**Battery transfer cart, 30 t**

**Who needs it and why**
- Fabrication shops and machine builders move heavy assemblies between bays where rails can't be laid.
- We are a young firm. The first carts must reach users soon, without a wait for special tooling. After that we build about 20 a year.
- A middle-priced product: cost matters, but a stranded load costs the user more.

**Load**
- 30 t, with its centre up to 100 mm sideways and 400 mm lengthwise off the deck's middle.
- Up to 5 t on one foot 200 mm square.
- Loads up to 4 m wide, shared evenly along both sides: 30 t bearing 0.6 m outside the deck's edges, or 15 t bearing at the full 4 m.

**Size and mass**
- Load surface at least 7.5 x 1.8 m, its top at 900 mm to match existing stands.
- At most 10 m long and 2.6 m wide when not carrying a wide load.
- At most 12 t empty, so that site cranes can lift it.

**Movement**
- Drives ahead and sideways, and turns on the spot.
- At least 15 m/min laden; ramps up to 2 %.
- All wheels stay loaded over humps and hollows of 15 mm.

**Supply**
- 80 V battery, to suit the sites' chargers; 14.8 kW of rated drive power.
- Four hours of laden travel per charge.
- Battery ventilation to EN 62485-3.

**Safety and use**
- One operator walks alongside with a remote. Remote and charger are supplied separately.
- Stops by itself for a person in its path, whichever way it travels.
- Emergency stops within reach on both long sides.
- Holds still on the ramp without power; a dead cart can still be towed.
- Indoor use, with dust and splashes.

---

**What one wheel must carry**

I size at the brief's limits: 30 t of load on a 12 t cart. With axles 5160 mm apart and the load 400 mm off centre, the heavier axle bears 30 × (0.5 + 0.4/5.16) + 6 = 23.3 t. The load's 100 mm sideways offset adds more on one side. Four wheels of 13 t are therefore the starting point, and how the axles share the sideways moment decides whether they are enough.

**Moving in every direction**

Two steered wheels and two fixed ones can't travel sideways. Roller-rimmed wheels can, but they put each 12 t on one or two small rollers. So each wheel is driven and steers ±90°. Turning on the spot needs atan(2580/625) = 76°.

The track is 1250 mm. A module's motor tail reaches 520 mm from its steering axis, short of the cart's middle line at 625 mm, so left and right modules never meet.

**Four wheels on an uneven floor**

A stiff frame can come to rest on two diagonal wheels, about 20 t each. One rocking axle and one fixed axle cure that, but the fixed one takes all 3 t·m of roll: 23.3/2 + 3/1.25 = 14 t on a wheel.

I let both axles rock and join them with oil. A 55 mm ram bears on each end of each wheel beam, and a hose joins the two rams of each side. The beams can then only rock against each other, and each takes half the roll: 11.7 + 1.2 = 12.9 t.

- Rocking is ±1.8°, or ±19.6 mm at a wheel. The rams, 815 mm out, move ±25.6 of their ±30 mm.
- The weight goes through two 60 mm pins per beam in spherical bearings: 115 kN × 26 mm gives about 140 MPa in 42CrMo4.
- The beam is a welded S355 box. Its 570 × 12 plates, 152 mm apart, see 126 kN × 0.625 m / 0.152 m / 6840 mm² = 76 MPa.

**Drive inside the wheel**

At 42 t, rolling resistance of 2 % (assumed) and a 2 % ramp need 16.5 kN. A 2.2 kW motor gives 14.5 Nm × 125 × 0.9 = 1630 Nm at each wheel, or 26 kN from four. At 1450 rpm the cart runs 18 m/min.

A gearbox beside a 300 mm wide wheel would widen the module, so the 125:1 planetary reducer sits inside the hub. A shaft runs through it from the motor to a 32 Nm spring-applied brake on the other side. The brake puts 4000 Nm on a reducer rated 4500. The hub turns on two 100 × 180 taper roller bearings, carried by C45 trunnions in 50 mm side plates.

**Turning a loaded wheel at standstill**

With friction of 0.6 and a mean scrub radius of 75 mm, 126 kN needs 5.7 kNm. A 1.5 kW servo gives 9.5 Nm × 145 × 5 × 0.87 = 6.0 kNm. The last 5:1 is an 18-tooth pinion walking round the 90 teeth of a slewing ring. The margin is thin at the load limit, and wider once the cart rolls. Hardened pins stop the swing at 92° if a limit switch fails.

**A frame around the wheel bays**

30 t at mid-length bends the frame with 294 × 5.16/4 = 380 kNm. The two 250 × 90 × 12 side channels alone would see over 500 MPa. Two box girders 600 mm deep take it instead, at about 105 MPa where their webs are notched for gas. They slope up towards the wheel bays, where 30 mm plates take the pivots.

The battery lies between the girders at mid-length, which keeps the axles evenly loaded. The ten deck covers are 12 mm plate on welded ribs and lift out. The longest rib spans 1080 mm; if it took a 5 t foot alone it would see about 280 MPa in S355, and its neighbours share the load.

**Loads wider than the deck**

Pull-out beams at mid-length would have to cross the battery and the girders. Six arms that fold along the sides don't. Open, they reach 4.63 m across, with their tops level with the deck.

Each carries 5 t at its middle: 30.5 kNm at the hinge. Lugs 156.5 mm apart turn that into 195 kN each, so the pin is 59.7 mm of quenched and tempered 42CrMo4, at about 130 MPa. Two arms at one end put at most 112 kNm into the side channels, or 166 MPa.

Full braking is 64 kN. It swings an arm hardest with 15 t at the full 4 m, when it slows 24 t at 2.67 m/s²: 2.5 × 2.67 × 0.935 = 6.2 kNm, about 89 kN on the 16 mm plunger of a toggle clamp. The clamp therefore holds empty arms only. A brace stored in the channel is pinned across the open arm and carries 6.2/0.265 = 23 kN.

**Battery, wiring and stopping**

Two 40 V, 400 Ah lead-acid crates stand in series. Their gas leaves under the deck through 26 holes of 50 mm: 510 cm², against the 493 that the standard asks for 40 cells at 8 A.

The front crate's gas first has to pass the ribs between girders and side channels. Notches of 150 × 60 mm would give it 180 cm², where its 20 cells need 246. So the notches are 75 mm deep and open toward the girder, 185 mm wide, which leaves 257 cm² beside the hoses and 3 mm of rubber edging. Behind each middle arm's hinge, 169 mm of a 30 mm rib still meets the channel below the notch. If that alone took the arm's 49 kN × 0.778 m = 38.1 kNm, it would see 267 MPa in S355.

Each module has its own inverter behind a side door. Its cables lie in a loose 1.2 m loop on an acetal mat, which winds and unwinds as the wheel steers, then drop through the slewing ring. Power and control cables run in ducts behind the skirts.

Each arm carries a stop button, and each end a laser scanner.

**Twenty a year, without dies**

At this volume, patterns and dies don't pay and would delay the first carts. Frame parts are mostly laser or plasma cut plate and sawn stock, with their screw holes drilled in jigs. Skirts are laser-cut S235, bent only at the corners. Hub parts are turned.

The wheel carriers' plates are milled loose, before bolting. A welded wheel beam is too big for our mill, so its ring seats are cast in 3 mm of resin against a flat plate. Motors, reducers, wheels, slewing rings, rams and controls are bought.

**Building and servicing it**

Frame and skirts are welded and painted first. Rams and wheel beams follow, then the finished wheel modules from below, the wired enclosures, arms, grilles, battery and deck. For service, the grille skirts unscrew, and a steering drive drops out with its pinion.

**Check against the brief**

- *30 t off centre:* met at rest on a level floor, 12.9 t on a 13 t wheel even with a 12 t cart. Braking shifts more onto one axle or side, and there the rating is missed: the load's share of 64 kN, 46 kN at 0.9 m or higher, adds at least 0.4 t to a wheel ahead. Sideways it adds 46 × 0.9/(2 × 1.25) = 17 kN or 1.7 t, so over 14.5 t. Gentler braking or stronger wheels must be worked out, then tested. Sideways offset is sensed through ram pressure; lengthwise offset isn't.
- *5 t foot:* met by calculation; to be proof-loaded.
- *Wide loads:* strength met by calculation; to be proof-loaded. Safe driving with them is missed: the brace pin is set by hand and not sensed, so a forgotten brace is the weak spot. Before release, each arm needs safety switches that let the cart drive only with the arm folded or its brace pinned to it; their places and wiring are to be worked out.
- *Load surface and height:* met, 8.4 × 2.0 m with cut corners, full width over 7.56 m, top at 900 mm.
- *Envelope:* met, 8.74 × 2.30 m.
- *Mass:* about 9 t, an estimate; to be weighed. At 12 t, two sling legs of 4.5 m would carry 6.8 t each on 7.3 t rings.
- *Directions, speed, ramp:* speed and ramp met by calculation ahead and astern, 18 m/min. Sideways the cart only creeps, so 15 m/min isn't met there until the long sides' scanners allow it. Steering at standstill under full load is to be tested, as its margin is thin.
- *Uneven floor:* met, ±19.6 mm.
- *Supply:* met, 80 V and 4 × (2.2 + 1.5) = 14.8 kW.
- *Four hours' travel:* 25.6 kWh usable against about 4 kW suggests six; to be tested.
- *Ventilation:* met by calculation at 8 A of gassing current; airflow to be tested. The outlet holes have 3 % to spare, and the rib notches on the front crate's way to them 4 %. Whether the sites' chargers stay within 8 A is to be checked.
- *Stopping for people:* provided for ahead and astern, to be tested; missed sideways and when turning on the spot. The long sides have no scanner, so sideways travel is at creep speed with the operator holding an enabling switch. Before release, each long side needs a safety scanner of its own, with fields for sideways travel and turning; their reach and their cables' way to the cabinet are to be worked out.
- *Remote:* a radio receiver and an aerial are fitted; range is to be tested.
- *Emergency stops:* three on each side, but up to 1.9 m from someone beside the cart. That is two steps, so strictly within reach is missed between them. Before release, the long sides need more stop buttons, as high as those on the arms and close enough that nobody has to take a step; how they are held and wired, and stops beside a wide load, which overhangs them, are to be worked out.
- *Holding and towing:* holding is met, as the brakes give 64 kN against 8 kN on the ramp. Two screws release each brake; towing against the reducers is to be tested. It is missed if the cart dies in a turn, as the steering motors' brakes hold the wheels askew and have no hand release. A way to set the wheels straight without power is to be worked out.
- *Dust and splashes:* enclosures are sealed; to be tested.
- *First carts soon:* no dies or patterns, only jigs and a spinning mandrel to make; delivery of bought drives is unconfirmed.
- *Cost:* not costed.

The changes needed before release aren't in the model yet: it lacks the arms' safety switches, the long sides' scanners and their extra stop buttons, gentler braking or stronger wheels, and a means to straighten the wheels of a dead cart.

design.py (build123d, millimetres) builds the pieces and their assembly, and ends with product, the parts list, where each made piece names the folder of its shop programs. Its other words: bodies: what moves as one, the first standing still; joins: how the copies of a body hold; joints: a tree, each at 0 in the pose drawn; stops: copies that meet at the end of a range; loops: pins that close a linkage; couples: gears, screws, belts and cables; followers: pushed along until they touch; rolls: how it runs on the floor; cables: drawn only; order: each copy with the way it comes from, and how far; show: about six seconds of the product at work; along: threaded on before the wire is fixed; slings: cloth or cord fast to two bodies; bends: pressed aside as the other moves; carries: the load of its use; yearly: how many are made in a year; spec: the ratings, loads, sizes and flows of such a product; drives: what moves each axis; tools: tool points with their payload. Part 1 of 6:

FILE: design.py
"""Trackless battery transfer cart for 30 t: four driven and steered wheels, six swing-out outriggers."""

import math
from collections import defaultdict, namedtuple

from build123d import *


X, Y, Z = Vector(1, 0, 0), Vector(0, 1, 0), Vector(0, 0, 1)
SIDES = (-1, 1)
ON_FLOOR = (Align.CENTER, Align.CENTER, Align.MIN)
HANGING = (Align.CENTER, Align.CENTER, Align.MAX)
UPWARD = (Align.CENTER, Align.MIN)

# ISO metric threads: coarse pitch and clearance hole
PITCH = {3: 0.5, 4: 0.7, 5: 0.8, 6: 1, 8: 1.25, 10: 1.5, 12: 1.75, 16: 2, 20: 2.5}
CLEAR = {3: 3.4, 4: 4.5, 5: 5.5, 6: 6.6, 8: 9, 10: 11, 12: 13.5, 16: 17.5, 20: 22}
CAP_HEAD = {4: 7, 5: 8.5, 6: 10, 8: 13, 10: 16, 12: 18, 16: 24, 20: 30}  # ISO 4762
KEY_SIZE = {3: 2, 4: 3, 5: 4, 6: 5, 8: 6, 10: 8, 12: 10, 16: 14, 20: 17}
CLINCH = {4: (5.4, 7.9, 2), 6: (8.7, 11, 4)}  # self-clinching nuts: hole, body, height
SINK = 2.24  # head of an ISO 10642 screw, in diameters
SLIDE, WIDE_SLIDE = 0.04, 0.12  # what a sliding or locating fit takes off the shaft; from 120 across
PRESS, GROUND_PRESS = 0.03, 0.06  # of a pin or a plain bearing in its hole; of a bearing cup in its ground seat
EDGE = 1  # lead-in chamfer on turned pieces

# Body
LENGTH, WIDTH, CORNER = 8400, 2000, 420
DECK_Z, DECK_T, RIM_W, SEAM = 900, 12, 40, 3
SKIRT_Z, SKIRT_T, SKIRT_BEND_R = 100, 6, 8
NOSE_X, SIDE_Y = LENGTH / 2, WIDTH / 2
SIDE_X, NOSE_Y = NOSE_X - CORNER, SIDE_Y - CORNER
CORNER_ANGLE = 45
CORNER_W = CORNER / math.cos(math.radians(CORNER_ANGLE))
MITRE = math.tan(math.radians(CORNER_ANGLE / 2))
TOP_Z = DECK_Z - DECK_T
CHANNEL_H, CHANNEL_W, CHANNEL_T = 250, 90, 12  # each side is two lengths, as the saw ends at 6 m
CHANNEL_Z, WEB_Y = TOP_Z - CHANNEL_H, SIDE_Y - CHANNEL_W
WHEEL_X, WHEEL_Y = 2580, 625  # the track

# Skirts
SKIRT_JOINTS = (2060, 3100)
PANEL_GAP, PANEL_STRAP, PANEL_STRAP_Z, PANEL_SCREW_PITCH = 1.5, (440, 70, 8), 330, 180  # the grille skirts unscrew for work on the wheels
GRILLE_L, GRILLE_H, GRILLE_Z = 660, 285, 371
MESH_PITCH, MESH_BAR, MESH_COUNT, MESH_T, MESH_RIM = 55, 9, (12, 5), 4, 25
SLOT_L, SLOT_H, SLOT_Z = 160, 65, 528
FRONT_SLOTS, REAR_SLOTS = (180, 760), (550, 1570)
BADGE, BADGE_R, BADGE_Z = (230, 215, 4), 30, 640
LABEL_T = 1
NUMBER_PLATE, NUMBER_AT = (65, 85), (512, 202)
ARROW_PLATE, ARROW_AT = (140, 85), (-2985, 185)
RATING_PLATE, RATING_AT = (140, 140), (-1085, 755)

# Frame
BAY, BAY_T, BAY_Z, BELLY_Z, BELLY_Y = 330, 30, 670, 560, (120, 240)
BAY_IN, BAY_OUT = WHEEL_X - BAY - BAY_T, WHEEL_X + BAY + BAY_T
GIRDER_Y, GIRDER_W, GIRDER_Z, GIRDER_X, FLANGE_T, GIRDER_WEB, HAUNCH_ANGLE = 620, 160, 288, 1450, 12, 10, 27
GIRDER_IN, GIRDER_OUT = GIRDER_Y - GIRDER_W / 2, GIRDER_Y + GIRDER_W / 2
GIRDER_H = TOP_Z - GIRDER_Z - 2 * FLANGE_T
HAUNCH_L = BAY_IN - GIRDER_X
HAUNCH_RISE = HAUNCH_L * math.tan(math.radians(HAUNCH_ANGLE))
SLOPE_L = math.hypot(HAUNCH_L, HAUNCH_RISE)
GIRDER_RIBS_X, VENT_D = (-1430, -625, 0, 625, 1430), 40
GIRDER_WINDOW, GIRDER_WINDOW_X = (340, 90), 1230
CROSS_BEAM = (140, 60, 8)
MIDDLE_X = 1250
CROSS_BEAMS_X = (-1750, -MIDDLE_X, -MIDDLE_X / 2, 0, MIDDLE_X / 2, MIDDLE_X, 1750)
END_BEAM, END_BEAM_Y = (100, 200, 10), 320
END_BEAM_L = NOSE_X - SKIRT_T - BAY_OUT
SHORT_BEAM_L = 2 * END_BEAM_Y - END_BEAM[0]
LEDGE, SEAM_BAR = (440, 60, 12), (WEB_Y - GIRDER_OUT, 40, 30)
CORNER_BEARER_X, CORNER_BEARER_H, CORNER_BEARER_T = 4000, 120, 12
RIB_T, RIB_Z, RIB_FOOT_Y, RIB_WINDOW, RIB_WINDOW_Y = 6, 150, 800, (158, 64), 909
DUCT, DUCT_L, DUCT_Z, DUCT_HANGER_X = (30, 40, 3), 800, 562, 300  # narrow, so that the wheel carriers swing past it
TRAY, TRAY_WINDOW, BEARER, BEARER_L = (1300, 1300, 12), (380, 260), (60, 60, 5), 1260
CABLE_Z, DROP_Z, CHARGE_Z = 580, 734, 605  # heights of the cable runs
CABLE_SLOT, CHARGE_HOLE, MODULE_LANE, BRAKE_LANE = (120, 60), 45, 22, -33
DUCT_LANE_Y, DUCT_LANES_Z = 977, (574.5, 590)  # the control cable lies on the power cable
POWER_CABLE, BATTERY_CABLE, SERVO_CABLE, CONTROL_CABLE, ARM_CABLE, SUPPLY_CABLE, LEAD = 18, 14, 13, 12, 10, 8, 5
BUSH_LIP, BUSH_BEAD = (3, 2), 0.8  # of the rubber bushes that line cable holes

# The battery's gas leaves under the deck, through the girders' notches and the side channels' holes behind the middle arms;
# fresh air comes from below. The holes give 510 cm2; EN 62485-3 asks 493 for 40 cells at 8 A of gassing current
POCKETS_X = [(k - 1.5) * MIDDLE_X / 2 for k in range(4)]  # between the cross beams
GAS_NOTCH, GAS_NOTCH_PITCH, RIB_NOTCH, RIB_NOTCH_Y = (110, 50), 190, (200, 75), 785  # the ribs' notches are open toward the girder, for the front crate's gas
GAS_HOLE, GAS_HOLES, GAS_HOLE_PITCH, GAS_HOLE_AT = 50, 13, 80, (250, 845)

# Deck; the middle is two covers, as the laser's table ends at 1500
COVER_Y = SIDE_Y - RIM_W - SEAM
END_SEAM_X = BAY_OUT - BAY_T / 2
WHEEL_COVER = (END_SEAM_X - MIDDLE_X - SEAM, (2 * COVER_Y - 2 * SEAM) / 3)
HAND_SLOT, END_SLOT_X = (25, 105), 3820
COVER_SCREW, COVER_SCREW_X = 10, (150, 1100)
COVER_EYE, COVER_EYE_Y, WHEEL_EYES, END_EYES, END_EYES_X = 12, 300, (1200, 380), (660, 1000), 3510  # threads for eye bolts
DECK_RIB, DECK_RIB_PITCH, RIB_GAP, BATTERY_RIB_H, BAY_RIB_W, END_RIB_H, NOSE_RIB_L = (20, 50), 190, 10, 80, 30, 60, 260

# Wheel beams and their pivots
PIVOT_Z, PIVOT_D, BOSS_D, BEAM_BOSS_D, ROCK = 740, 60, 120, 130, 1.8
BALL_JOINT_D, BALL_JOINT_L, BALL_JOINT_W, BALL_JOINT_SPHERE, BALL_JOINT_SUNK = 90, 44, 36, 80, 5  # ISO 12240-1, GE 60
BEAM_BOSS_L, BAY_BOSS_L, BOSS_COLLAR, BOSS_PROUD, THRUST_T, THRUST_PLAY = 60, 70, 135, 20, 2.5, 0.5
PIVOT_HEAD, PIVOT_PCD, PIVOT_RELIEF = 15, 92, (59, 4.15)
SEAT_Z, SEAT, SEAT_HOLE = 656, (600, 524, 30), 200
BEDDING_T = 3  # the welded beam is too large for the mill, so each ring's seat is cast in resin against a flat plate
BEAM_WEB, BEAM_PLATE, BEAM_TOP = 15, 12, 820
SADDLE_X, SADDLE_H = 272, DROP_Z - SEAT_Z - SEAT[2]
SLACK_LOOP = ((180, 0), (180, -85), (80, -180), (-75, -180), (-180, -75), (-180, 60), (-85, 155), (60, 155), (125, 90), (125, 0))  # of the module's cables
BEAM_IN, BEAM_OUT = WHEEL_Y - SEAT[1] / 2, WHEEL_Y + SEAT[1] / 2
BEAM_GAP = SEAT[0] - 2 * BEAM_WEB
STOP_BAR, BEAM_STEP_Y, BEAM_STEP_Z, ROCK_GAP = 60, 840, 788, 28
ROCK_STOP = (TOP_Z - BEAM_STEP_Z - ROCK_GAP, STOP_BAR, STOP_BAR)
LOOP_MAT, GUIDE_FLANGE, GUIDE_SPIGOT, GUIDE_L, GUIDE_PCD = (444, SEAT_HOLE, 2), (250, 6), SEAT_HOLE - 3, 52, 224  # the cables slide on acetal only
GUIDE_THROAT, GUIDE_BELL, GUIDE_R = 110, 45, 5

# Rams between the frame and both ends of each wheel beam, which share the roll moment between the beams
RAM_X, RAM_Y, RAM_Z, RAM_PLATE_T, RAM_PLATE_R = 235, 815, 855, 30, 45  # from the wheel toward the cart's middle
RAM_D, RAM_L, RAM_HEAD, RAM_PISTON, RAM_ROD, RAM_STROKE, RAM_PCD, RAM_CROWN = 80, 125, 30, (55, 20), 45, 60, 56, 150
PORT_D, PORT_PITCH, PORT_L, PORT_BOSS, PORT_REACH = 14, 1.5, 12, 22, 44  # ISO 9974-1, M14 x 1.5
HOSE, HOSE_HOLE, HOSE_Z, PRESSURE_SENSOR, FILL_COUPLING = 14, 30, 836, (20, 60), (16, 36)

# Slewing ring and steering gears, about the steering axis with the motor toward +y
MODULE, RING_TEETH, PINION_TEETH, BACKLASH = 6, 90, 18, 0.3
GEAR_R = MODULE * (RING_TEETH + PINION_TEETH) / 2
RING_Z, RING_BORE, RING_RACE, RING_GAP, RING_REGISTER = 580, 300, 410, 2, 510
RING_INNER_H, RING_STEP, RING_FACE = 55, 15, 45
RING_H = SEAT_Z - BEDDING_T - RING_Z
RING_BALL, RING_BALLS = 25, 36
RING_BOLT, RING_BOLTS, RING_INNER_PCD, RING_OUTER_PCD, RING_SUNK = 16, 24, 340, 480, 17
PINION_ANGLE, ENCODER_ANGLE, STEER = 50, 130, 90
PINION_HUB, PINION_FACE, PINION_RECESS, END_PLATE = (80, 21), 48, (68, 11), (66, 12)
SPLINES, PINION_BORE, SPLINE_D, SPLINE_W = 8, 52, 60, 10  # ISO 14
ENCODER_GEAR_Z, ENCODER_GEAR_FACE, ENCODER_HUB = 593, 12, (30, 14)
SWITCH_R, SWITCH_SPREAD, STOP_PIN_R = 242, 25, 266
STOP_PIN, STOP_PIN_SEAT, STOP_PIN_VENT = (20, 35), 24, 8  # it stands in a blind hole, under the toothed ring
STOP_BLOCK_R, STOP_BLOCK_T, STOP_BLOCK_ARC, STOP_SCREW_ARCS = (226, 280), 10, 20, (-6.5, 0, 6.5)
OVERTRAVEL, HARD_STOP = 1.5, 2  # past the working range, a block's edge reaches the middle of a limit switch, and then a pin
STOP_PIN_SPREAD = SWITCH_SPREAD + OVERTRAVEL - HARD_STOP - math.degrees(math.asin(STOP_PIN[0] / 2 / STOP_PIN_R))
STOP_ANGLES = [PINION_ANGLE + s * (SWITCH_SPREAD + STEER + OVERTRAVEL + STOP_BLOCK_ARC / 2) for s in SIDES]
SENSOR_D, SENSOR_PITCH, SENSOR_NOSE, SENSOR_TAIL = 18, 1, 31.5, 30  # barrel sensors, IEC 60947-5-2 M18 x 1

# Wheel carrier, bolted and dowelled from milled plates
BASE_Z, BASE_T, BASE_R, PINION_LUG_R, ENCODER_LUG_R = 542, 40, 258, 100, 60
BASE_TOP = BASE_Z + BASE_T
BASE_SLOT, BASE_SLOT_Y, BASE_LAND, BASE_LAND_R = (90, 160), 35, (250, 62, 1), 10
AXLE_Z, FORK_Y, FORK_T, FORK_R, FORK_W, FORK_NOTCH, FORK_SEAT = 250, 162, 50, 135, 230, (80, 30), (254, 2)
FORK_OUT, FORK_MIDDLE, FORK_H = FORK_Y + FORK_T, FORK_Y + FORK_T / 2, BASE_Z + BASE_LAND[2] - AXLE_Z
FORK_BOLT, FORK_BOLTS_X, FORK_BOLT_SUNK, FORK_PIN, FORK_PIN_AT = 20, (-96, -60, 60, 96), (33, 23), (8, 20), (78, 14)
CABLE_CLAMP, CABLE_CLAMP_FIX, CABLE_SQUEEZE = (104, 13, 12), 88, 0.3  # each half: length, height, thickness
CABLE_CLAMPS_Y = (-230, 275)  # outside the side plates, where a key reaches their screws from below
CABLE_TRAY, CABLE_TRAY_T = (116, 2 * FORK_Y - 4, 24), 2  # it keeps the cables from the tread
CABLE_TRAY_Z, TRAY_TONGUE, TRAY_EAR = BASE_Z - 2 * CABLE_CLAMP[1] - CABLE_TRAY_T, 64, (108, 20)
LIMIT_NOSE = BASE_T + 1.5
FIXTURE_D = 6.6  # holes that hold a plate on the mill's table

# Steering drive
STEER_REDUCER_D, STEER_REDUCER_L, STEER_FLANGE, STEER_SPIGOT, STEER_PCD, STEER_COLLAR, STEER_RATIO = 150, 175, (190, 15), 125, 170, 30, 145
SERVO_W, SERVO_L, SERVO_SPIGOT, SERVO_PCD, SERVO_SHAFT, SERVO_FLANGE = 130, 240, 110, 145, (22, 50), 12  # 130 mm servo flange
SERVO_PLUGS = (100, 190)
ENCODER_D, ENCODER_L, ENCODER_SPIGOT, ENCODER_PCD, ENCODER_SHAFT, ENCODER_REACH, ENCODER_FLAT = 58, 60, 36, 48, 10, 30, (1, 18)  # 58 mm clamping flange
ENCODER_PLATE, ENCODER_PLATE_PITCH = (116, 64, 5), 96
JUNCTION, JUNCTION_AT, JUNCTION_PITCH = (120, 60, 45), (-55, 425), 44

# Wheel and hub, along the axle from the wheel's middle
WHEEL_D, WHEEL_W, TREAD_T, RIM_T, RIM_WEB, RIM_FLANGE = 500, 300, 30, 15, 100, 10
HUB_D, HUB_BORE, HUB_L, HUB_PCD, HUB_SCREWS = 330, 270, 230, 300, {-1: 16, 1: 8}  # screws at the output end and at the drive end
SHIELD_SPIGOT, SHIELD_FLANGE, SHIELD_BOSS, SHIELD_LIP = 30, (328, 20), (210, 15), (158, 8)
SHIELD_Y = HUB_L / 2 - SHIELD_SPIGOT
SHIELD_FACE = SHIELD_SPIGOT + SHIELD_FLANGE[1]
SHIELD_L = SHIELD_FACE + SHIELD_BOSS[1]
CORD, CORD_GROOVE, CORD_Z = 4, (HUB_BORE - 6.4, 5.4), 12  # O-ring, squeezed a fifth
TAPER_BORE, TAPER_D, TAPER_T, TAPER_B, TAPER_C = 100, 180, 37, 34, 29  # ISO 355, 30220
TAPER_ROLLER, TAPER_ROLLERS, TAPER_ANGLE, TAPER_LEAN, TAPER_APEX, TAPER_REACH = 18.8, 20, 16, 14.12, -259.3, 286.9
SEAL_BORE, SEAL_D, SEAL_W, SEAL_SUNK = 160, 190, 15, 2  # DIN 3760 A
CONE_Y = SHIELD_Y + SHIELD_LIP[1] + TAPER_T
SLEEVE_L, SLEEVE_CORD, SLEEVE_GROOVE = 22, 3, (TAPER_BORE + 4.8, 4, 4.15)  # its O-ring is squeezed a fifth
SLEEVE_Y = CONE_Y + SLEEVE_L
BEARING_SHIM = (125, 100.2, 1)  # DIN 988; the pack is picked to leave the bearings 0.05 of end float
PLUG_D, PLUG_PITCH = 14, 1.5  # DIN 908
REDUCER_D, REDUCER_PCD, REDUCER_FLANGE, REDUCER_RATIO, DOWEL = 256, 232, 28, 125, (12, 30)
# The reducer's pilot centres the output shield, and one diamond pin clocks it, its two lands facing along the pitch circle
DOWEL_HEAD, DOWEL_LAND, DOWEL_FLANK, DOWEL_PROUD = (11.8, 15), 4, 30, 14
SUN_Y = (-45, 0)
TRUNNION_D, TRUNNION_FLANGE, TRUNNION_BORE, TRUNNION_END = 135, (250, 20), 40, 94
TRUNNION_SEAT = FORK_OUT - FORK_SEAT[1]
TRUNNION_FACE = TRUNNION_SEAT + TRUNNION_FLANGE[1]
NOSE_D, NOSE_FLATS, NOSE_END, NOSE_LEAD, COUPLING_ROOM = 85, 68, 5, 3, (50, 110)
MOTOR_SPIGOT, MOTOR_PCD, MOTOR_SHAFT, MOTOR_FLANGE = 180, 215, (28, 60), 13  # IEC 60072 FF215, B5
MOTOR_D, MOTOR_L, MOTOR_BOX, MOTOR_BOX_AT, TAIL_ENCODER = 180, 250, (100, 150, 90), 125, (58, 40)
COUPLING_D, COUPLING_L, COUPLING_Y = 46, 84, 130
KEY_W, KEY_H, KEY_SUNK, KEY_ROOM = 8, 7, 4, 3.3  # DIN 6885 A
SHAFT_D, SHAFT_ENDS, BRAKE_BORE = 30, (-268, 168), 25
SHAFT_KEYS = ((149, 32, MOTOR_SHAFT[0]), (-22, 32, MOTOR_SHAFT[0]), (-251, 20, BRAKE_BORE))  # place, length, on which diameter
BALL_BEARING = (BRAKE_BORE, 52, 15)  # 6205
BRAKE_D, BRAKE_L, BRAKE_PCD, BRAKE_FLANGE, BRAKE_DISC, BRAKE_PLATE, BRAKE_HUB, BRAKE_SLEEVE = 148, 64, 132, 9, 10, 8, (42, 25), 11
COVER_D, COVER_L, COVER_T, COVER_R, COVER_FLANGE, COVER_PCD, COVER_CABLE = 154, 76, 1.5, 5, 186, 175, (10, 38)
RELEASE_X, RELEASE_SCREW, RELEASE_HOLE = 40, 6, 12  # two screws draw the brake off, so that a dead cart can be towed by its hoist rings

# Outriggers: u runs along the arm from its pin, v outward; on the far side they mirror these
# Each is rated for a sixth of the load, 5 t, at its middle, or for 2.5 t at its tip
HINGE_X, MIDDLE_HINGE_X, HINGE_Y = 3725, 110, 1065
ARM_L, ARM_W, ARM_Z, ARM_TOP, ARM_TAPER, ARM_TAPER_U = 1245, 80, 645, DECK_Z, 13, 1020
ARM_FLANGE, ARM_WEB, ARM_SKIN, ARM_SKIN_U, ARM_RIB = 10, 8, 4, 225, 6
KNUCKLE, KNUCKLE_R, KNUCKLE_GAP, ROOT_GAP, ROOT_T = 110, 45, 2, 1.5, 25
KNUCKLE_SHIMS = 2  # washers under the block; as many are fitted as rolled plate, paint and weld pull leave room for
HEAD_T, UPPER_LUG_T, BLOCK_T, LOWER_LUG_T, FOOT_T, LUG_GAP = 30, 50, 100, 50, 60, 3  # head, block and foot hold the pin on both sides of each lug
HEAD_Z = ARM_TOP - HEAD_T
UPPER_LUG_Z = HEAD_Z - LUG_GAP - UPPER_LUG_T
BLOCK_Z = UPPER_LUG_Z - KNUCKLE_GAP - BLOCK_T
LOWER_LUG_Z = BLOCK_Z - KNUCKLE_SHIMS * KNUCKLE_GAP - THRUST_PLAY - LOWER_LUG_T
FOOT_Z = LOWER_LUG_Z - LUG_GAP - FOOT_T
POST_W, POST_NOTCH, HINGE_RIB_T, HINGE_RIB_Z, HINGE_RIB_TOE = 100, (25, 35), 30, 400, 50  # a post fills the channel behind each hinge, and a beam or rib backs it
ROOT_U = KNUCKLE / 2 + ROOT_GAP
ARM_U = ROOT_U + ROOT_T
ARM_RISE = (ARM_L - ARM_TAPER_U) * math.tan(math.radians(ARM_TAPER))
ARM_SLOPE_L = math.hypot(ARM_L - ARM_TAPER_U, ARM_RISE)
ARM_POCKET = (ARM_W - ARM_WEB) / 2
ARM_INSIDE = ARM_TOP - ARM_Z - 2 * ARM_FLANGE
HINGE_HOLE, HINGE_WASHER, PIN_SCREW_L, PIN_SCREW_Z = 60, (90, 60.5), 25, 740
PIN_PLAY = 0.3  # what comes off a pin that runs through welded lugs
HINGE_PIN = HINGE_HOLE - PIN_PLAY
FOOT_BORE, FOOT_FLOOR, FOOT_DRAIN = 44, 15, 20  # the pin cannot drop through the foot
STOP_AT, STOP_HOOD, STOP_HOOD_T, HOOD_RISE, STOP_ROOM = (1180, 812), (110, 45, 70), 2, 45, 70
ARM_OPEN, ARM_SWING = 90, (-1.13, 91.5)
SENSOR_AT, SENSOR_LUG, SENSOR_V = (1130, 745), (36, 38, 8), 20
ARM_CABLE_U, ARM_CABLE_V, ARM_CABLE_Z, ARM_CABLE_HOLE, SKIRT_CABLE_AT = 100, 20, 705, 14, (30, 520)
BUTTON_HOLE, BUTTON_D, BUTTON_COLLAR, BUTTON_BARREL, BUTTON_DEPTH, MUSHROOM = 22.3, 22, (29.5, 11), 13, 47, (40, 19, 39)  # IEC 60947-5-1

# A brace lies in the side channel behind each folded arm. Swung out and pinned to the open arm, it locks the arm both ways
BRACE_L, BRACE_W, BRACE_T, BRACE_GAP, BRACE_HOLE, BRACE_Z, BRACE_ANGLE = 600, 60, 8, 18, 25, 750, 45  # two straps, which fork over a lug at each end
BRACE_H, BRACE_OPEN, BRACE_SWING = BRACE_GAP + 2 * BRACE_T, 180 - BRACE_ANGLE, (-1.4, 137)
BRACE_LUG_L, BRACE_LUG_T, BRACE_LUG_HEEL, BRACE_REACH, BRACE_RIB = 160, 15, 25, 45, (ARM_INSIDE, 35, 10)
BRACE_WEB = (BRACE_L - BRACE_LUG_L, 10, BRACE_GAP)
BRACE_ARM_V, BRACE_V = -ARM_WEB / 2 - BRACE_REACH, WEB_Y + CHANNEL_T + BRACE_REACH - HINGE_Y
BRACE_ARM_U = BRACE_V + BRACE_L * math.sin(math.radians(BRACE_ANGLE))
BRACE_U = BRACE_L * math.cos(math.radians(BRACE_ANGLE)) - BRACE_ARM_V
BRACE_PIVOT_HEAD, BRACE_PIVOT_TIP, BRACE_PIVOT_FLOAT = (34, 6), 5, 1.5
CIRCLIP_GROOVE, CIRCLIP_SLOT, CIRCLIP_T, CIRCLIP_B, CIRCLIP_LUG, CIRCLIP_WIDE, CIRCLIP_GAP, CIRCLIP_HOLE = 23.9, 1.3, 1.2, 3, 4.4, 4, 4.2, 2  # DIN 471, 25 x 1.2
DROP_PIN_TIP, DROP_PIN_LEAD, DROP_PIN_KNOB, DROP_PIN_NECK = 16, 3, (38, 32), (22, 18)
DROP_PIN_LIFT = DROP_PIN_TIP + BRACE_T + BRACE_GAP

# Push-pull toggle clamps that hold the unladen arms, folded or open: x runs along the plunger from the guide's mouth, z out from the hinge block
CLAMP_BASE, CLAMP_FIX, CLAMP_GUIDE, CLAMP_OPEN = (96, 52, 4), (76, 39), (28, 26), 60
PLUNGER_D, PLUNGER_Z, PLUNGER_TIP = 16, 15, 19
CLAMP_PINS, CLAMP_PIN, CLAMP_EYE, CLAMP_LINK_T, CLAMP_SHEET = (-36, -60, -88), 6, 14, 6, 2.5  # pins of plunger, knee and base
CLAMP_GRIP_X, CLAMP_GRIP_Z, CLAMP_KNEE_Z = (-100, -140), 32, PLUNGER_Z - 1.5  # the knee stops past centre
ARM_KEEPER, ARM_NOTCH, ARM_KEEPER_Z = (40, 24, 12), 17, UPPER_LUG_Z + 2  # what the plunger enters
WIDE_NOTCH = 19  # the open arm's keeper has more play than its brace, so that the load stays off the plunger
KEEPER_CAP_T, KEEPER_PAD, PAD_SQUEEZE = 4, (16, 5), 1  # the plunger presses a rubber pad, which loads the toggle
KEEPER_CAP_Z = BLOCK_Z + BLOCK_T + PLUNGER_TIP - PAD_SQUEEZE + KEEPER_PAD[1]

# Toggle latch of the hatch: length, width, sheet, wire, lever pivot's height, bail's height, bail's pivot behind the lever's, bail's reach, screw
Latch = namedtuple("Latch", "length width sheet wire pivot bail crank reach screw")
HATCH_LATCH = Latch(60, 20, 1, 2.5, 7, 5, 6, 19.5, 3)
LATCH_OPEN, BAIL_OPEN, CATCH_T, LATCH_DRAW = 100, 160, 0.8, 0.3  # the shut latch bends the catch's sprung hook

# Lifting points, for a four-leg sling with legs of 4.5 m or more
LIFT_X, LIFT_Z, LIFT_BLOCK, LIFT_THREAD, LIFT_PITCH = 1875, 838, 80, 30, 2
HOIST_BODY, HOIST_LINK, HOIST_WIRE, HOIST_SHANK = (62, 48), (66, 100), 16, 45

# Enclosures behind the grey doors: x across, y up, z from the back wall outward; their insides
BOX_DEPTH, BOX_T, DOOR_T, DOOR_DEPTH, DOOR_PROUD = 240, 3, 2, 20, 1
DOOR_GAP, HINGE_GAP, DOOR_PIVOT = 3, 6, 14
PIVOT_SCREW_L, PIVOT_TIP, DOOR_LIFT = 12, (4, 3), 0.1  # ISO 4028 M6; the pivots set the door's height
STAY_CORD, STAY_EYE, STAY_STUD, STAY_STUDS = 4, (12, 6.4, 4), 6, (20, 15)
STAY_Z, STAY_SLACK = (190, 230), 196  # the ends of the door's stay on box and door
DOOR_SEAL, DOOR_SEAL_Z, SEAL_SQUEEZE = 6, 231, 1.6  # a sponge strip round the door's flanges
DOOR_FACE = BOX_DEPTH + DOOR_PROUD
Enclosure = namedtuple("Enclosure", "width height x z lock keeper stay swing")  # stay: from the pivot
DRIVE_BOX = Enclosure(468, 446, 3406, 407, (170, 0), 26, 305, 80)  # its door stops short of the arm's cable
CABINET = Enclosure(970, 460, -1505, 402, (379, -150), 68, 250, 105)
KEEPER_T, KEEPER_L = 4, 60
BOX_SCREW_Y, BOX_SCREWS_Z, SHIM = 860, (300, 480), (12, 6.4, 1.6)  # ISO 7089 washers take up the ribs' scatter
ENTRY, ENTRY_PITCH, ENTRY_HOLE, ENTRY_LIP, ENTRY_SKIN, SIDE_ENTRY = (112, 36), 27, 20, 6, 0.8, 145  # 24-pole connector cut-out
DRIVE_ENTRIES, CABINET_ENTRIES = (85, -85), (-205, -345, -80)
PLATE_T = 8
PLATE_FACE = BOX_T + PLATE_T
COOLING_PLATE, CABINET_PLATE, PLATE_Y = (400, 305), (890, 305), -52
INVERTER, INVERTER_AT, INVERTER_FIX = (230, 280, 90), (85, -60), (206, 256)
BOARD, BOARD_R, BOARD_AT, BOARD_FIX, STANDOFF = (120, 100, 1.6), 3, (-120, 0), (110, 90), 10
BOARD_TERMINALS = {"arm": (-32, 40), "nose": (-8, 40), "module": (28, 40), "lamps": (-36, -40), "control": (-8, -40), "inverter": (26, -40)}
LOCK_D, LOCK_FLATS, LOCK_L, LOCK_CAM, LOCK_RAMP = 19, 16, 25, 40, (3, 1.2)
KEY_SWITCH_AT, MAIN_SWITCH_AT, BUTTONS_AT = (225, 145), (225, -5), ((-250, 145), (-250, 5))
MAIN_SWITCH_W, MAIN_SWITCH_FIX, MAIN_SWITCH_HOLE, ISOLATOR = 64, 48, 12, (90, 90, 85)
ANTENNA_AT, ANTENNA, ANTENNA_FOOT, ANTENNA_THREAD, ANTENNA_HOLE = (1385, 480), (10, 165), (20, 50, 14), 12, 12.5  # outside the far side's skirt
# Devices on the cabinet's plate: place and size
FUSE, CONTACTOR = ((-385, 15), (50, 130, 70)), ((-385, -135), (80, 100, 90))
DISTRIBUTOR, CONVERTER = ((-205, 35), (200, 90, 75)), ((-190, -135), (190, 100, 60))
RAIL, RAILS_X, RAILS_Y, RAIL_FIX = (460, 35, 7.5, 1), (200, 170), (10, -140), 440  # EN 60715 top hat
TERMINALS, SAFETY, CONTROLLER = [((x, RAILS_Y[0]), size) for x, size in ((40, (100, 60, 55)), (165, (135, 100, 110)), (330, (160, 110, 70)))]
BRAKE_CONTACTORS, RECEIVER = [((x, RAILS_Y[1]), (45, 70, 85)) for x in (90, 140)], ((330, RAILS_Y[1]), (90, 100, 60))
KEY_RELAY = ((30, RAILS_Y[1]), BRAKE_CONTACTORS[0][1])
DEVICE_EAR = (14, 4)

# Battery crates
CRATE, CRATE_CELLS, CRATE_WALL, CRATE_FOOT, CRATE_FIX = (530, 820, 510), (5, 4), 6, (300, 70, 12), (200, 900)
CRATE_PLUG, CRATE_PLUG_X = (70, 90, 60), 200

# Corner with the hatch: u from the nose end of the face
HATCH_W, HATCH_H, HATCH_U, HATCH_Z, HATCH_GAP, HATCH_LATCH_Z, HATCH_SWING = 180, 312, 111, 325, 1.5, 630, (0, 178)
CATCH_Z = HATCH_LATCH_Z + HATCH_LATCH.reach + LATCH_DRAW
BUTT_HINGE, BUTT_KNUCKLE, BUTT_FIX, BUTT_PITCH = (50, 46, 2), 8, (16, 12), 130
SOCKET_BOX, SOCKET_BOX_Z, SOCKET, SOCKET_CABLE = (176, 400, 110), 485, (85, 120, 70), 24
LAMP_COLOURS = ("Red", "White", "Green")
LAMP, LAMP_AT, LAMP_PITCH, LAMP_LEDS, LED_PITCH, LAMP_FIX, LAMP_HOLE = (156, 32, 10), (292, 718), 33, 6, 23, 145, 8

# Nose; the tail is the same
BEACON_Z, BEACON_BASE, BEACON_LENS, BEACON_PCD, NOSE_CABLE = 410, (112, 28), (74, 76), 96, 14
GUARD_W, GUARD_L, GUARD_TOP, GUARD_HOOD, GUARD_HOOD_T, GUARD_T, GUARD_FOOT = 200, 160, 280, 88, 3, 10, 6
GUARD_WINDOW, GUARD_FIX = (130, 156), (165, 120)
SCANNER, SCANNER_Z, SCANNER_FIX, SCANNER_EYE, SCANNER_EYE_X = (110, 86, 142), 224, (80, 56), (110, 96, 60), 86


# ---------------------------------------------------------------- holes, as the drill jigs make them

Holes = namedtuple("Holes", "points along d depth tap pitch sink ream blind", defaults=(0, 0, 0, False, False))


def polar(radius, angle, z=0):
    return Vector(radius * math.cos(math.radians(angle)), radius * math.sin(math.radians(angle)), z)


def circle_of(pcd, count, z=0, start=None):
    """Points on a pitch circle, astride the axes unless start is given."""
    return [polar(pcd / 2, (180 / count if start is None else start) + 360 * k / count, z) for k in range(count)]


def four(size, z=0, middle=(0, 0)):
    return [Vector(middle[0] + i * size[0] / 2, middle[1] + j * size[1] / 2, z) for i in SIDES for j in SIDES]


def plain(points, d, depth, along=-Z, ream=False):
    return Holes(points, along, d, depth, ream=ream)


def clear(points, screw, depth, along=-Z, sunk=False):
    return Holes(points, along, CLEAR[screw], depth, sink=SINK * screw * sunk)


def tapped(points, screw, depth, along=-Z, blind=False, pitch=None):
    return Holes(points, along, screw, depth, screw, pitch or PITCH[screw], blind=blind)


def clinched(points, screw, depth, along):
    return Holes(points, along, CLINCH[screw][0], depth)


def drill(*sets):
    """Cuts sets of holes into the piece that is being built; a blind thread has three pitches of core hole under it."""
    for holes in sets:
        r = holes.d / 2
        wall = [(holes.sink / 2, 0), (r, holes.sink / 2 - r)] if holes.sink else [(r, 0)]
        wall.append((r, holes.depth))
        tip = holes.depth
        if holes.blind:
            core, deep = r - holes.pitch / 2, holes.depth + 3 * holes.pitch
            wall += [(core, holes.depth), (core, deep)] * bool(holes.tap)
            tip = deep + core / math.tan(math.radians(59))
        tool = Solid.revolve(Face(Wire.make_polygon([(0, 0, 0), *[(a, 0, b) for a, b in wall], (0, 0, tip)])), 360, Axis.Z)
        with Locations(*[Location(Plane(point, z_dir=holes.along)) for point in holes.points]):
            add(tool, mode=Mode.SUBTRACT)


# ---------------------------------------------------------------- forms that several pieces share

def flat_bar(length, width, height, slant=0, holes=()):
    """Sawn from flat stock, along X; slant leans both ends."""
    lean = height / 2 * math.tan(math.radians(slant))
    with BuildPart() as bar:
        with BuildSketch(Plane.XZ):
            Polygon((-length / 2 - lean, -height / 2), (length / 2 - lean, -height / 2), (length / 2 + lean, height / 2), (lean - length / 2, height / 2), align=None)
        extrude(amount=width / 2, both=True)
        drill(*holes)
    return bar.part


def channel(length, back, leg, wall):
    with BuildPart() as section:
        with BuildSketch(Plane.YZ):
            Rectangle(back, leg, align=UPWARD)
            with Locations((0, wall)):
                Rectangle(back - 2 * wall, leg, align=UPWARD, mode=Mode.SUBTRACT)
        extrude(amount=length / 2, both=True)
    return section.part


def box_section(length, width, height, wall):
    with BuildPart() as section:
        with BuildSketch(Plane.YZ):
            RectangleRounded(width, height, 2 * wall)
            RectangleRounded(width - 2 * wall, height - 2 * wall, wall, mode=Mode.SUBTRACT)
        extrude(amount=length / 2, both=True)
    return section.part


def plate(length, width, thickness, radius=0, holes=()):
    with BuildPart() as sheet:
        Box(length, width, thickness, align=ON_FLOOR)
        if radius:
            fillet(sheet.edges().filter_by(Axis.Z), radius)
        drill(*holes)
    return sheet.part


def ring(outside, bore, thickness):
    with BuildPart() as washer:
        Cylinder(outside / 2, thickness, align=ON_FLOOR)
        Hole(bore / 2)
    return washer.part


def folded(length, width, depth, t, open_sides=()):
    """A sheet on z = 0 with its sides bent up at a radius of t; open_sides names the directions that have none."""
    sides = [way for way in (X, Y, -X, -Y) if way not in open_sides]
    half = lambda way: abs(way.X) * length / 2 + abs(way.Y) * width / 2
    with BuildPart() as pan:
        for inset, mode in ((0, Mode.ADD), (t, Mode.SUBTRACT)):
            low, high = [Vector(*[s * (half(w) - inset * (w * s in sides)) for w in (X, Y)], 0) for s in SIDES]
            solid = Solid.make_box(high.X - low.X, high.Y - low.Y, depth, Plane(low + Z * inset))
            bends = [max(solid.edges().group_by(Axis.Z)[0], key=lambda e: e.center().dot(way)) for way in sides]
            add(solid.fillet(2 * t - inset, bends), mode=mode)
        for corner in (a * half(a) + b * half(b) for a in sides for b in sides if a.cross(b).Z > 0.5):
            with Locations(corner):
                Box(5 * t, 5 * t, 5 * t, mode=Mode.SUBTRACT)  # bend relief
                Box(2 * t + 0.5, 2 * t + 0.5, 2 * depth + 1, mode=Mode.SUBTRACT)  # the corner's seam
    return pan.part


def contour(steps, edge, way=1):
    """(r, z) along a row of (diameter, length) from z = 0, with its outer corners chamfered; way is -1 for a bore."""
    points, z = [], 0
    for k, (d, length) in enumerate(steps):
        r = d / 2
        drops = [way * (r - steps[n][0] / 2) if 0 <= n < len(steps) else 2 * edge for n in (k - 1, k + 1)]
        first, last = [min(edge, drop / 2) if drop > 0.2 else 0 for drop in drops]
        points += [(r - way * first, z), (r, z + first)] if first else [(r, z)]
        z += length
        points += [(r, z - last), (r - way * last, z)] if last else [(r, z)]
    return points


# A turned piece: rows of (diameter, length) outside and inside, and its outer and inner grooves as (diameter, from, width)
Turned = namedtuple("Turned", "outside inside grooves recesses edge", defaults=((), (), (), EDGE))


def turned(form, holes=()):
    length = sum(step[1] for step in form.outside)
    bore = contour(form.inside, form.edge, -1) if form.inside else [(0, 0), (0, length)]
    with BuildPart() as piece:
        with BuildSketch(Plane.XZ):
            Polygon(*contour(form.outside, form.edge), *bore[::-1], align=None)
            for d, start, width in form.grooves:
                with Locations((d / 2, start)):
                    Rectangle(d, width, align=Align.MIN, mode=Mode.SUBTRACT)
            for d, start, width in form.recesses:
                with Locations((0, start)):
                    Rectangle(d / 2, width, align=Align.MIN, mode=Mode.SUBTRACT)
        revolve(axis=Axis.Z)
        drill(*holes)
    return piece.part


def gear_face(teeth):
    """Involute teeth, the first on +x, with the roots that the hob's rounded tips leave."""
    pitch, pressure, hob_tip = MODULE * teeth / 2, math.radians(20), 0.2 * MODULE
    base, tip, depth = pitch * math.cos(pressure), pitch + MODULE, 1.25 * MODULE - hob_tip
    thickness = math.pi * MODULE / 2 - BACKLASH / 2
    land = (math.pi * MODULE - thickness) / 2 - depth * math.tan(pressure) - hob_tip / math.cos(pressure)
    involute = lambda r: math.tan(math.acos(base / r)) - math.acos(base / r)
    side_of_tooth = []  # (radius, angle from the tooth's middle), from the root up
    for normal in map(math.radians, (90, 60, 40, 28, 20)):
        rolled = depth / math.tan(normal)
        x, y = rolled + hob_tip * math.cos(normal), pitch - depth - hob_tip * math.sin(normal)
        side_of_tooth.append((math.hypot(x, y), math.pi / teeth - math.atan2(x, y) + (rolled - land) / pitch))
    start = side_of_tooth[-1][0]
    side_of_tooth += [(r, thickness / (2 * pitch) + involute(pitch) - involute(r)) for r in (start + (tip - start) * f for f in (0.12, 0.35, 0.65, 1))]
    side_of_tooth = side_of_tooth[::1 if teeth < 30 else 2]
    period = [*[(r, -a) for r, a in side_of_tooth], (tip, 0), *side_of_tooth[::-1], (side_of_tooth[0][0], math.pi / teeth)]
    points = [polar(r, 360 * k / teeth + math.degrees(a)) for k in range(teeth) for r, a in period]
    return Face(Wire([Edge.make_three_point_arc(*(points + points[:1])[k:k + 3]) for k in range(0, len(points), 2)]))


def keyway(bore, width, depth, length):
    """Cuts a keyway toward +x through the bore of the piece that is being built."""
    Box(bore / 2 + depth, width, 2 * length, align=(Align.MIN, Align.CENTER, Align.CENTER), mode=Mode.SUBTRACT)


def rod(d, start, end, mode=Mode.ADD):
    """Adds or cuts a round on the z axis of the piece that is being built."""
    with Locations((0, 0, (start + end) / 2)):
        Cylinder(d / 2, abs(end - start), mode=mode)


# ---------------------------------------------------------------- frame

FLANGE_HOLES = [tapped([Vector(s * x, 0, FLANGE_T / 2) for s in SIDES for x in COVER_SCREW_X], COVER_SCREW, FLANGE_T)]
RIB_HOLES = [clear([Vector(BOX_SCREW_Y, z, RIB_T) for z in BOX_SCREWS_Z], 6, RIB_T)]
BAY_BEAM_HOLES = [plain([Vector(s * RAM_Y, HOSE_Z, BAY_T) for s in SIDES], HOSE_HOLE, BAY_T)]
CRATES_X = [s * MIDDLE_X / 4 for s in SIDES]
TRAY_HOLES = [tapped([p for x in CRATES_X for p in four(CRATE_FIX, TRAY[2], (x, 0))], 12, TRAY[2])]
LIFT_BLOCK_L = CHANNEL_H - 2 * CHANNEL_T
LIFT_HOLES = [tapped([Vector(LIFT_Z - CHANNEL_Z - CHANNEL_H / 2, 0, LIFT_BLOCK / 2)], LIFT_THREAD, HOIST_SHANK + 6, blind=True, pitch=LIFT_PITCH)]
BATTERY_RIB_L, BAY_RIB_L = 2 * (GIRDER_IN - RIB_GAP), 2 * (BAY - RIB_GAP)
SPANS_X = ((CROSS_BEAMS_X[-2] + CROSS_BEAMS_X[-1]) / 2, (CROSS_BEAMS_X[-1] + CROSS_BEAM[1] / 2 + BAY_IN) / 2)  # between the battery and a wheel bay
SPAN_RIB_L = CROSS_BEAMS_X[-1] - CROSS_BEAMS_X[-2] - CROSS_BEAM[1] - 2 * RIB_GAP
END_RIB_L = SHORT_BEAM_L - 2 * (RIB_GAP + DECK_RIB[0])
OUTER_END_RIB_L = END_RIB_L + DECK_RIB[0]
END_PANELS_X = ((BAY_OUT + HINGE_X - END_BEAM[0] / 2) / 2, (HINGE_X + END_BEAM[0] / 2 + NOSE_X - SKIRT_T - CROSS_BEAM[1]) / 2)  # on each side of the hinge beams
DUCT_HANGER = (CHANNEL_Z - DUCT_Z - DUCT[1], DUCT[0], 10)


def gas_holes(hand):
    x, z = GAS_HOLE_AT
    return plain([Vector(hand * (x + k * GAS_HOLE_PITCH - SIDE_X / 2), z - CHANNEL_Z - CHANNEL_H / 2, 0) for k in range(GAS_HOLES)], GAS_HOLE, CHANNEL_T, Z)


def make_side_channel():
    return channel(SIDE_X, CHANNEL_H, CHANNEL_W, CHANNEL_T)


def vented_channel(hand):
    with BuildPart() as section:
        add(make_side_channel())
        drill(gas_holes(hand))
    return section.part


def make_left_vented_channel():
    return vented_channel(1)


def make_right_vented_channel():
    return vented_channel(-1)


def make_girder_top():
    return flat_bar(2 * BAY_IN, GIRDER_W, FLANGE_T, holes=FLANGE_HOLES)


def make_girder_bottom():
    return flat_bar(2 * GIRDER_X, GIRDER_W, FLANGE_T)


def make_girder_slope():
    return flat_bar(SLOPE_L, GIRDER_W, FLANGE_T, HAUNCH_ANGLE)

def make_girder_web():
    with BuildPart() as web:
        with BuildSketch():
            Rectangle(2 * GIRDER_X, GIRDER_H, align=UPWARD)
            with Locations(*[(s * GIRDER_WINDOW_X, CABLE_Z - GIRDER_Z - FLANGE_T) for s in SIDES]):
                SlotOverall(*GIRDER_WINDOW, mode=Mode.SUBTRACT)
            with Locations(*[(x, GIRDER_H) for x in POCKETS_X]):
                with GridLocations(GAS_NOTCH_PITCH, 0, 3, 1):
                    RectangleRounded(GAS_NOTCH[0], 2 * GAS_NOTCH[1], 20, mode=Mode.SUBTRACT)
        extrude(amount=GIRDER_WEB)
    return web.part


def make_girder_haunch():
    with BuildPart() as haunch:
        with BuildSketch():
            Polygon((0, 0), (HAUNCH_L, HAUNCH_RISE), (HAUNCH_L, GIRDER_H), (0, GIRDER_H), align=None)
        extrude(amount=GIRDER_WEB)
    return haunch.part


def make_girder_rib():
    return plate(GIRDER_W - 2 * GIRDER_WEB, GIRDER_H, GIRDER_WEB, holes=[plain([Z * GIRDER_WEB], VENT_D, GIRDER_WEB)])


def make_bay_beam():
    half = [(BELLY_Y[0], BELLY_Z), (BELLY_Y[1], BAY_Z), (WEB_Y, BAY_Z), (WEB_Y, TOP_Z)]
    with BuildPart() as beam:
        with BuildSketch():
            Polygon(*half, *[(-y, z) for y, z in half[::-1]], align=None)
            with Locations((0, PIVOT_Z)):
                Circle(BOSS_D / 2 + 0.5, mode=Mode.SUBTRACT)
            with Locations((0, CHARGE_Z)):
                Circle(CHARGE_HOLE / 2, mode=Mode.SUBTRACT)
            with Locations(*[(s * WHEEL_Y, DROP_Z) for s in SIDES]):
                SlotOverall(*CABLE_SLOT, mode=Mode.SUBTRACT)
        extrude(amount=BAY_T)
        drill(*BAY_BEAM_HOLES)
    return beam.part


def make_cross_beam():
    return channel(2 * GIRDER_IN, *CROSS_BEAM)


def make_short_cross_beam():
    return channel(SHORT_BEAM_L, *CROSS_BEAM)


def make_end_beam():
    return box_section(END_BEAM_L, *END_BEAM)


def make_hinge_beam():
    return box_section(SHORT_BEAM_L, *END_BEAM)


def make_hinge_rib():
    with BuildPart() as rib:
        with BuildSketch():
            Polygon((GIRDER_OUT, TOP_Z), (GIRDER_OUT, HINGE_RIB_Z), (WEB_Y + HINGE_RIB_TOE, CHANNEL_Z), (WEB_Y, CHANNEL_Z), (WEB_Y, TOP_Z), align=None)
            with Locations((WEB_Y, CHANNEL_Z)):
                Circle(6, mode=Mode.SUBTRACT)  # relief for the channel's edge
            with Locations((RIB_NOTCH_Y, TOP_Z)):
                RectangleRounded(RIB_NOTCH[0], 2 * RIB_NOTCH[1], 20, mode=Mode.SUBTRACT)  # for the gas, and for a hose
        extrude(amount=HINGE_RIB_T)
    return rib.part


def make_outer_rib():
    skirt = SIDE_Y - SKIRT_T
    with BuildPart() as rib:
        with BuildSketch():
            Polygon((GIRDER_OUT, TOP_Z), (GIRDER_OUT, GIRDER_Z), (RIB_FOOT_Y, RIB_Z), (skirt, RIB_Z), (skirt, CHANNEL_Z), (WEB_Y, CHANNEL_Z), (WEB_Y, TOP_Z), align=None)
            with Locations((RIB_WINDOW_Y, CABLE_Z)):
                RectangleRounded(*RIB_WINDOW, RIB_T, mode=Mode.SUBTRACT)
            with Locations((RIB_NOTCH_Y, TOP_Z)):
                RectangleRounded(RIB_NOTCH[0], 2 * RIB_NOTCH[1], RIB_T, mode=Mode.SUBTRACT)  # for the gas, and for a hose
        extrude(amount=RIB_T)
        drill(*RIB_HOLES)
    return rib.part


def make_battery_tray():
    with BuildPart() as tray:
        with BuildSketch():
            RectangleRounded(*TRAY[:2], 20)
            with Locations(*[(x, s * TRAY_WINDOW[1] * 0.75) for x in CRATES_X for s in SIDES]):
                RectangleRounded(*TRAY_WINDOW, 30, mode=Mode.SUBTRACT)  # they drain the tray
        extrude(amount=TRAY[2])
        drill(*TRAY_HOLES)
    return tray.part


def make_tray_bearer():
    return box_section(BEARER_L, *BEARER)


def make_cable_duct():
    return channel(DUCT_L, *DUCT)


def make_duct_hanger():
    return flat_bar(*DUCT_HANGER)


def make_corner_ledge():
    return flat_bar(*LEDGE)


def make_corner_bearer():
    """From an end beam to the cut corner, whose ledge lies in its notch."""
    slant = math.cos(math.radians(CORNER_ANGLE))
    reach = NOSE_X + NOSE_Y - SKIRT_T / slant - CORNER_BEARER_X - CORNER_BEARER_T / 2 - END_BEAM_Y - END_BEAM[0] / 2
    with BuildPart() as bearer:
        with BuildSketch():
            Rectangle(reach, CORNER_BEARER_H, align=(Align.MIN, Align.MAX))
            with Locations((reach, 0)):
                Rectangle(math.ceil(LEDGE[1] / slant) + 1, LEDGE[2], align=Align.MAX, mode=Mode.SUBTRACT)
        extrude(amount=CORNER_BEARER_T)
    return bearer.part


def make_seam_bar():
    return flat_bar(*SEAM_BAR)


def make_lifting_block():
    return flat_bar(LIFT_BLOCK_L, LIFT_BLOCK, LIFT_BLOCK, holes=LIFT_HOLES)


# ---------------------------------------------------------------- deck

COVER_HOLES = [clear([Vector(x, s * GIRDER_Y, DECK_T) for x in COVER_SCREW_X for s in SIDES], COVER_SCREW, DECK_T, sunk=True),
               tapped([Vector(x, s * COVER_EYE_Y, DECK_T) for x in POCKETS_X[2:] for s in SIDES], COVER_EYE, DECK_T)]
WHEEL_COVER_HOLES = [tapped(four(WHEEL_EYES, DECK_T), COVER_EYE, DECK_T)]
END_COVER_HOLES = [tapped(four(END_EYES, DECK_T, (END_EYES_X, 0)), COVER_EYE, DECK_T)]


def deck_end(inset, start):
    """Corners of the deck's end, so far inside its edge, from x = start."""
    slant = NOSE_X + NOSE_Y - inset / math.cos(math.radians(CORNER_ANGLE))
    half = [(NOSE_X - inset, NOSE_Y - inset * MITRE)]
    half += [(start, slant - start)] if start >= SIDE_X else [(SIDE_X - inset * MITRE, SIDE_Y - inset), (start, SIDE_Y - inset)]
    return [(x, -y) for x, y in half[::-1]] + half


def make_side_rim():
    return flat_bar(SIDE_X, RIM_W, DECK_T)


def make_nose_rim():
    with BuildPart() as rim:
        with BuildSketch():
            Polygon(*deck_end(0, SIDE_X), *deck_end(RIM_W, SIDE_X)[::-1], align=None)
        extrude(amount=DECK_T)
    return rim.part


def make_end_cover():
    with BuildPart() as cover:
        with BuildSketch():
            Polygon(*deck_end(RIM_W + SEAM, END_SEAM_X + SEAM / 2), align=None)
            with Locations((END_SLOT_X, 0)):
                RectangleRounded(*HAND_SLOT, 6, mode=Mode.SUBTRACT)
        extrude(amount=DECK_T)
        drill(*END_COVER_HOLES)
    return cover.part


def make_wheel_cover():
    with BuildPart() as cover:
        with BuildSketch():
            RectangleRounded(*WHEEL_COVER, SEAM)
            RectangleRounded(*HAND_SLOT, 6, mode=Mode.SUBTRACT)
        extrude(amount=DECK_T)
        drill(*WHEEL_COVER_HOLES)
    return cover.part


def make_bay_rib():
    return flat_bar(BAY_RIB_L, BAY_RIB_W, DECK_RIB[1])


def make_span_rib():
    return flat_bar(SPAN_RIB_L, *DECK_RIB)


def make_end_rib():
    return flat_bar(END_RIB_L, DECK_RIB[0], END_RIB_H)


def make_outer_end_rib():
    return flat_bar(OUTER_END_RIB_L, DECK_RIB[0], END_RIB_H)


def make_nose_rib():
    return flat_bar(NOSE_RIB_L, DECK_RIB[0], END_RIB_H)


def make_battery_rib():
    return flat_bar(BATTERY_RIB_L, DECK_RIB[0], BATTERY_RIB_H)


def make_battery_cover():
    with BuildPart() as cover:
        with BuildSketch():
            with Locations((MIDDLE_X / 2, 0)):
                RectangleRounded(MIDDLE_X - SEAM, 2 * COVER_Y, SEAM)
        extrude(amount=DECK_T)
        drill(*COVER_HOLES)
    return cover.part


# ---------------------------------------------------------------- skirts, drawn with y as the height above the floor

SKIRT_H = CHANNEL_Z - SKIRT_Z
GUARD_Z = (SKIRT_Z + GUARD_TOP) / 2
BEACON_SCREWS = [p + Y * BEACON_Z for p in circle_of(BEACON_PCD, 3, SKIRT_T, 90)]
END_FACE_HOLES = [tapped(BEACON_SCREWS, 5, SKIRT_T), clear(four(SCANNER_FIX, SKIRT_T, (0, SCANNER_Z)), 5, SKIRT_T)]
HINGES_U = [HATCH_U + s * BUTT_PITCH / 2 for s in SIDES]
BUTT_Z = HATCH_Z - HATCH_GAP / 2
LAMPS_Z = [LAMP_AT[1] + k * LAMP_PITCH for k in (1, 0, -1)]
STRAP_SCREWS = [Vector(k * PANEL_SCREW_PITCH, PANEL_STRAP[1] / 4, PANEL_STRAP[2] / 2) for k in (-1, 0, 1)]
STRAP_HOLES = [tapped(STRAP_SCREWS, 8, PANEL_STRAP[2])]
PANEL_SCREWS = clear([Vector(x - WHEEL_X - s * p.Y, PANEL_STRAP_Z + p.X, SKIRT_T) for x, s in zip(SKIRT_JOINTS, SIDES) for p in STRAP_SCREWS], 8, SKIRT_T, sunk=True)


def catch_screws(latch):
    """Screws of a catch plate: x along the pull from where the bail bears, y across."""
    return [Vector(2.6 * latch.screw, s * 0.3 * latch.width, 0) for s in SIDES]


def latch_screws(latch):
    """Screws in the ears of a latch's base, from the lever's pivot."""
    return [Vector(-0.28 * latch.length, s * (latch.width / 2 + 1.4 * latch.screw), 0) for s in SIDES]


CORNER_HOLES = [
    tapped([Vector(CORNER_W - u - s * BUTT_FIX[1], BUTT_Z - BUTT_FIX[0], 0) for u in HINGES_U for s in SIDES], 4, SKIRT_T, Z),
    tapped([Vector(CORNER_W - HATCH_U - p.Y, CATCH_Z + p.X, 0) for p in catch_screws(HATCH_LATCH)], 3, SKIRT_T, Z),
    tapped([Vector(CORNER_W - LAMP_AT[0] - s * LAMP_FIX / 2, z, 0) for z in LAMPS_Z for s in SIDES], 3, SKIRT_T, Z)]


def make_end_face():
    with BuildPart() as face:
        with BuildSketch():
            with Locations((0, SKIRT_Z)):
                Rectangle(2 * (NOSE_Y - SKIRT_T * MITRE), TOP_Z - SKIRT_Z, align=UPWARD)
            with Locations((0, BEACON_Z), (0, SCANNER_Z)):
                Circle(NOSE_CABLE / 2, mode=Mode.SUBTRACT)
            with Locations(*four(GUARD_FIX, 0, (0, GUARD_Z))):
                Circle(CLEAR[8] / 2, mode=Mode.SUBTRACT)
        extrude(amount=SKIRT_T)
        drill(*END_FACE_HOLES)
    return face.part


def arch(width, height):
    """An upright slot with a square foot on y = 0."""
    with BuildSketch(mode=Mode.PRIVATE) as shape:
        Rectangle(width, height - width / 2, align=UPWARD)
        with Locations((0, height - width / 2)):
            Circle(width / 2)
    return shape.sketch


def corner_skirt(hatch=False):
    """The cut corner's outer face lies on z = 0 from the fold toward +x; the low part along the side rises from the fold."""
    outer = SKIRT_BEND_R + SKIRT_T
    tangent, side_l = outer * MITRE, SIDE_X - SKIRT_JOINTS[1]
    along = polar(1, 180 - CORNER_ANGLE)
    side = Plane((0, 0, 0), x_dir=(along.X, 0, along.Y), z_dir=(along.Y, 0, -along.X))  # its y points down
    with BuildPart() as skirt:
        with BuildSketch():
            with Locations((tangent, SKIRT_Z)):
                Rectangle(CORNER_W - SKIRT_T * MITRE - tangent, TOP_Z - SKIRT_Z, align=Align.MIN)
            with Locations((tangent, CHANNEL_Z)):
                Rectangle(SKIRT_T / 2, TOP_Z, align=Align.MIN, mode=Mode.SUBTRACT)  # keeps the tall part clear of the bend
            if hatch:
                with Locations((CORNER_W - HATCH_U, HATCH_Z - HATCH_GAP)):
                    add(arch(HATCH_W + 2 * HATCH_GAP, HATCH_H + 2 * HATCH_GAP), mode=Mode.SUBTRACT)
                with Locations(*[(CORNER_W - LAMP_AT[0], z) for z in LAMPS_Z]):
                    Circle(LAMP_HOLE / 2, mode=Mode.SUBTRACT)
        extrude(amount=SKIRT_T)
        with BuildSketch(Plane.YZ.offset(tangent)):
            with Locations((SKIRT_Z, 0)):
                Rectangle(SKIRT_H, SKIRT_T, align=Align.MIN)
        revolve(axis=Axis((tangent, 0, outer), Y), revolution_arc=CORNER_ANGLE)
        with BuildSketch(side):
            with Locations((tangent, -CHANNEL_Z)):
                Rectangle(side_l - tangent, SKIRT_H, align=Align.MIN)
            with Locations((SIDE_X - DRIVE_BOX.x, -DRIVE_BOX.z - DRIVE_BOX.height / 2)):
                Rectangle(DRIVE_BOX.width + SEAM, 2 * DRIVE_BOX.height + SEAM, mode=Mode.SUBTRACT)
            with Locations((SIDE_X - HINGE_X + SKIRT_CABLE_AT[0], -SKIRT_CABLE_AT[1])):
                Circle(ARM_CABLE_HOLE / 2, mode=Mode.SUBTRACT)
        extrude(amount=SKIRT_T)
        drill(*CORNER_HOLES * hatch)
    return skirt.part


def make_hatch_corner_skirt():
    return corner_skirt(hatch=True)


def make_right_corner_skirt():
    return corner_skirt()


def make_left_corner_skirt():
    with BuildPart() as skirt:
        add(corner_skirt())
        mirror(about=Plane.YZ, mode=Mode.REPLACE)
    return skirt.part


def make_grille_skirt():
    """Drawn about the wheel."""
    with BuildPart() as skirt:
        with BuildSketch():
            with Locations((0, SKIRT_Z)):
                Rectangle(SKIRT_JOINTS[1] - SKIRT_JOINTS[0] - 2 * PANEL_GAP, SKIRT_H - PANEL_GAP, align=UPWARD)
            with Locations((0, GRILLE_Z)):
                SlotOverall(GRILLE_L, GRILLE_H, mode=Mode.SUBTRACT)
        extrude(amount=SKIRT_T)
        drill(PANEL_SCREWS)
    return skirt.part


def make_panel_strap():
    return flat_bar(*PANEL_STRAP, holes=STRAP_HOLES)


def make_grille():
    with BuildPart() as grille:
        with BuildSketch():
            RectangleRounded(GRILLE_L + 2 * MESH_RIM, GRILLE_H + 2 * MESH_RIM, MESH_RIM)
            with GridLocations(MESH_PITCH, MESH_PITCH + 2, *MESH_COUNT):
                Rectangle(MESH_PITCH - MESH_BAR, MESH_PITCH + 2 - MESH_BAR, mode=Mode.SUBTRACT)
        extrude(amount=MESH_T)
    return grille.part
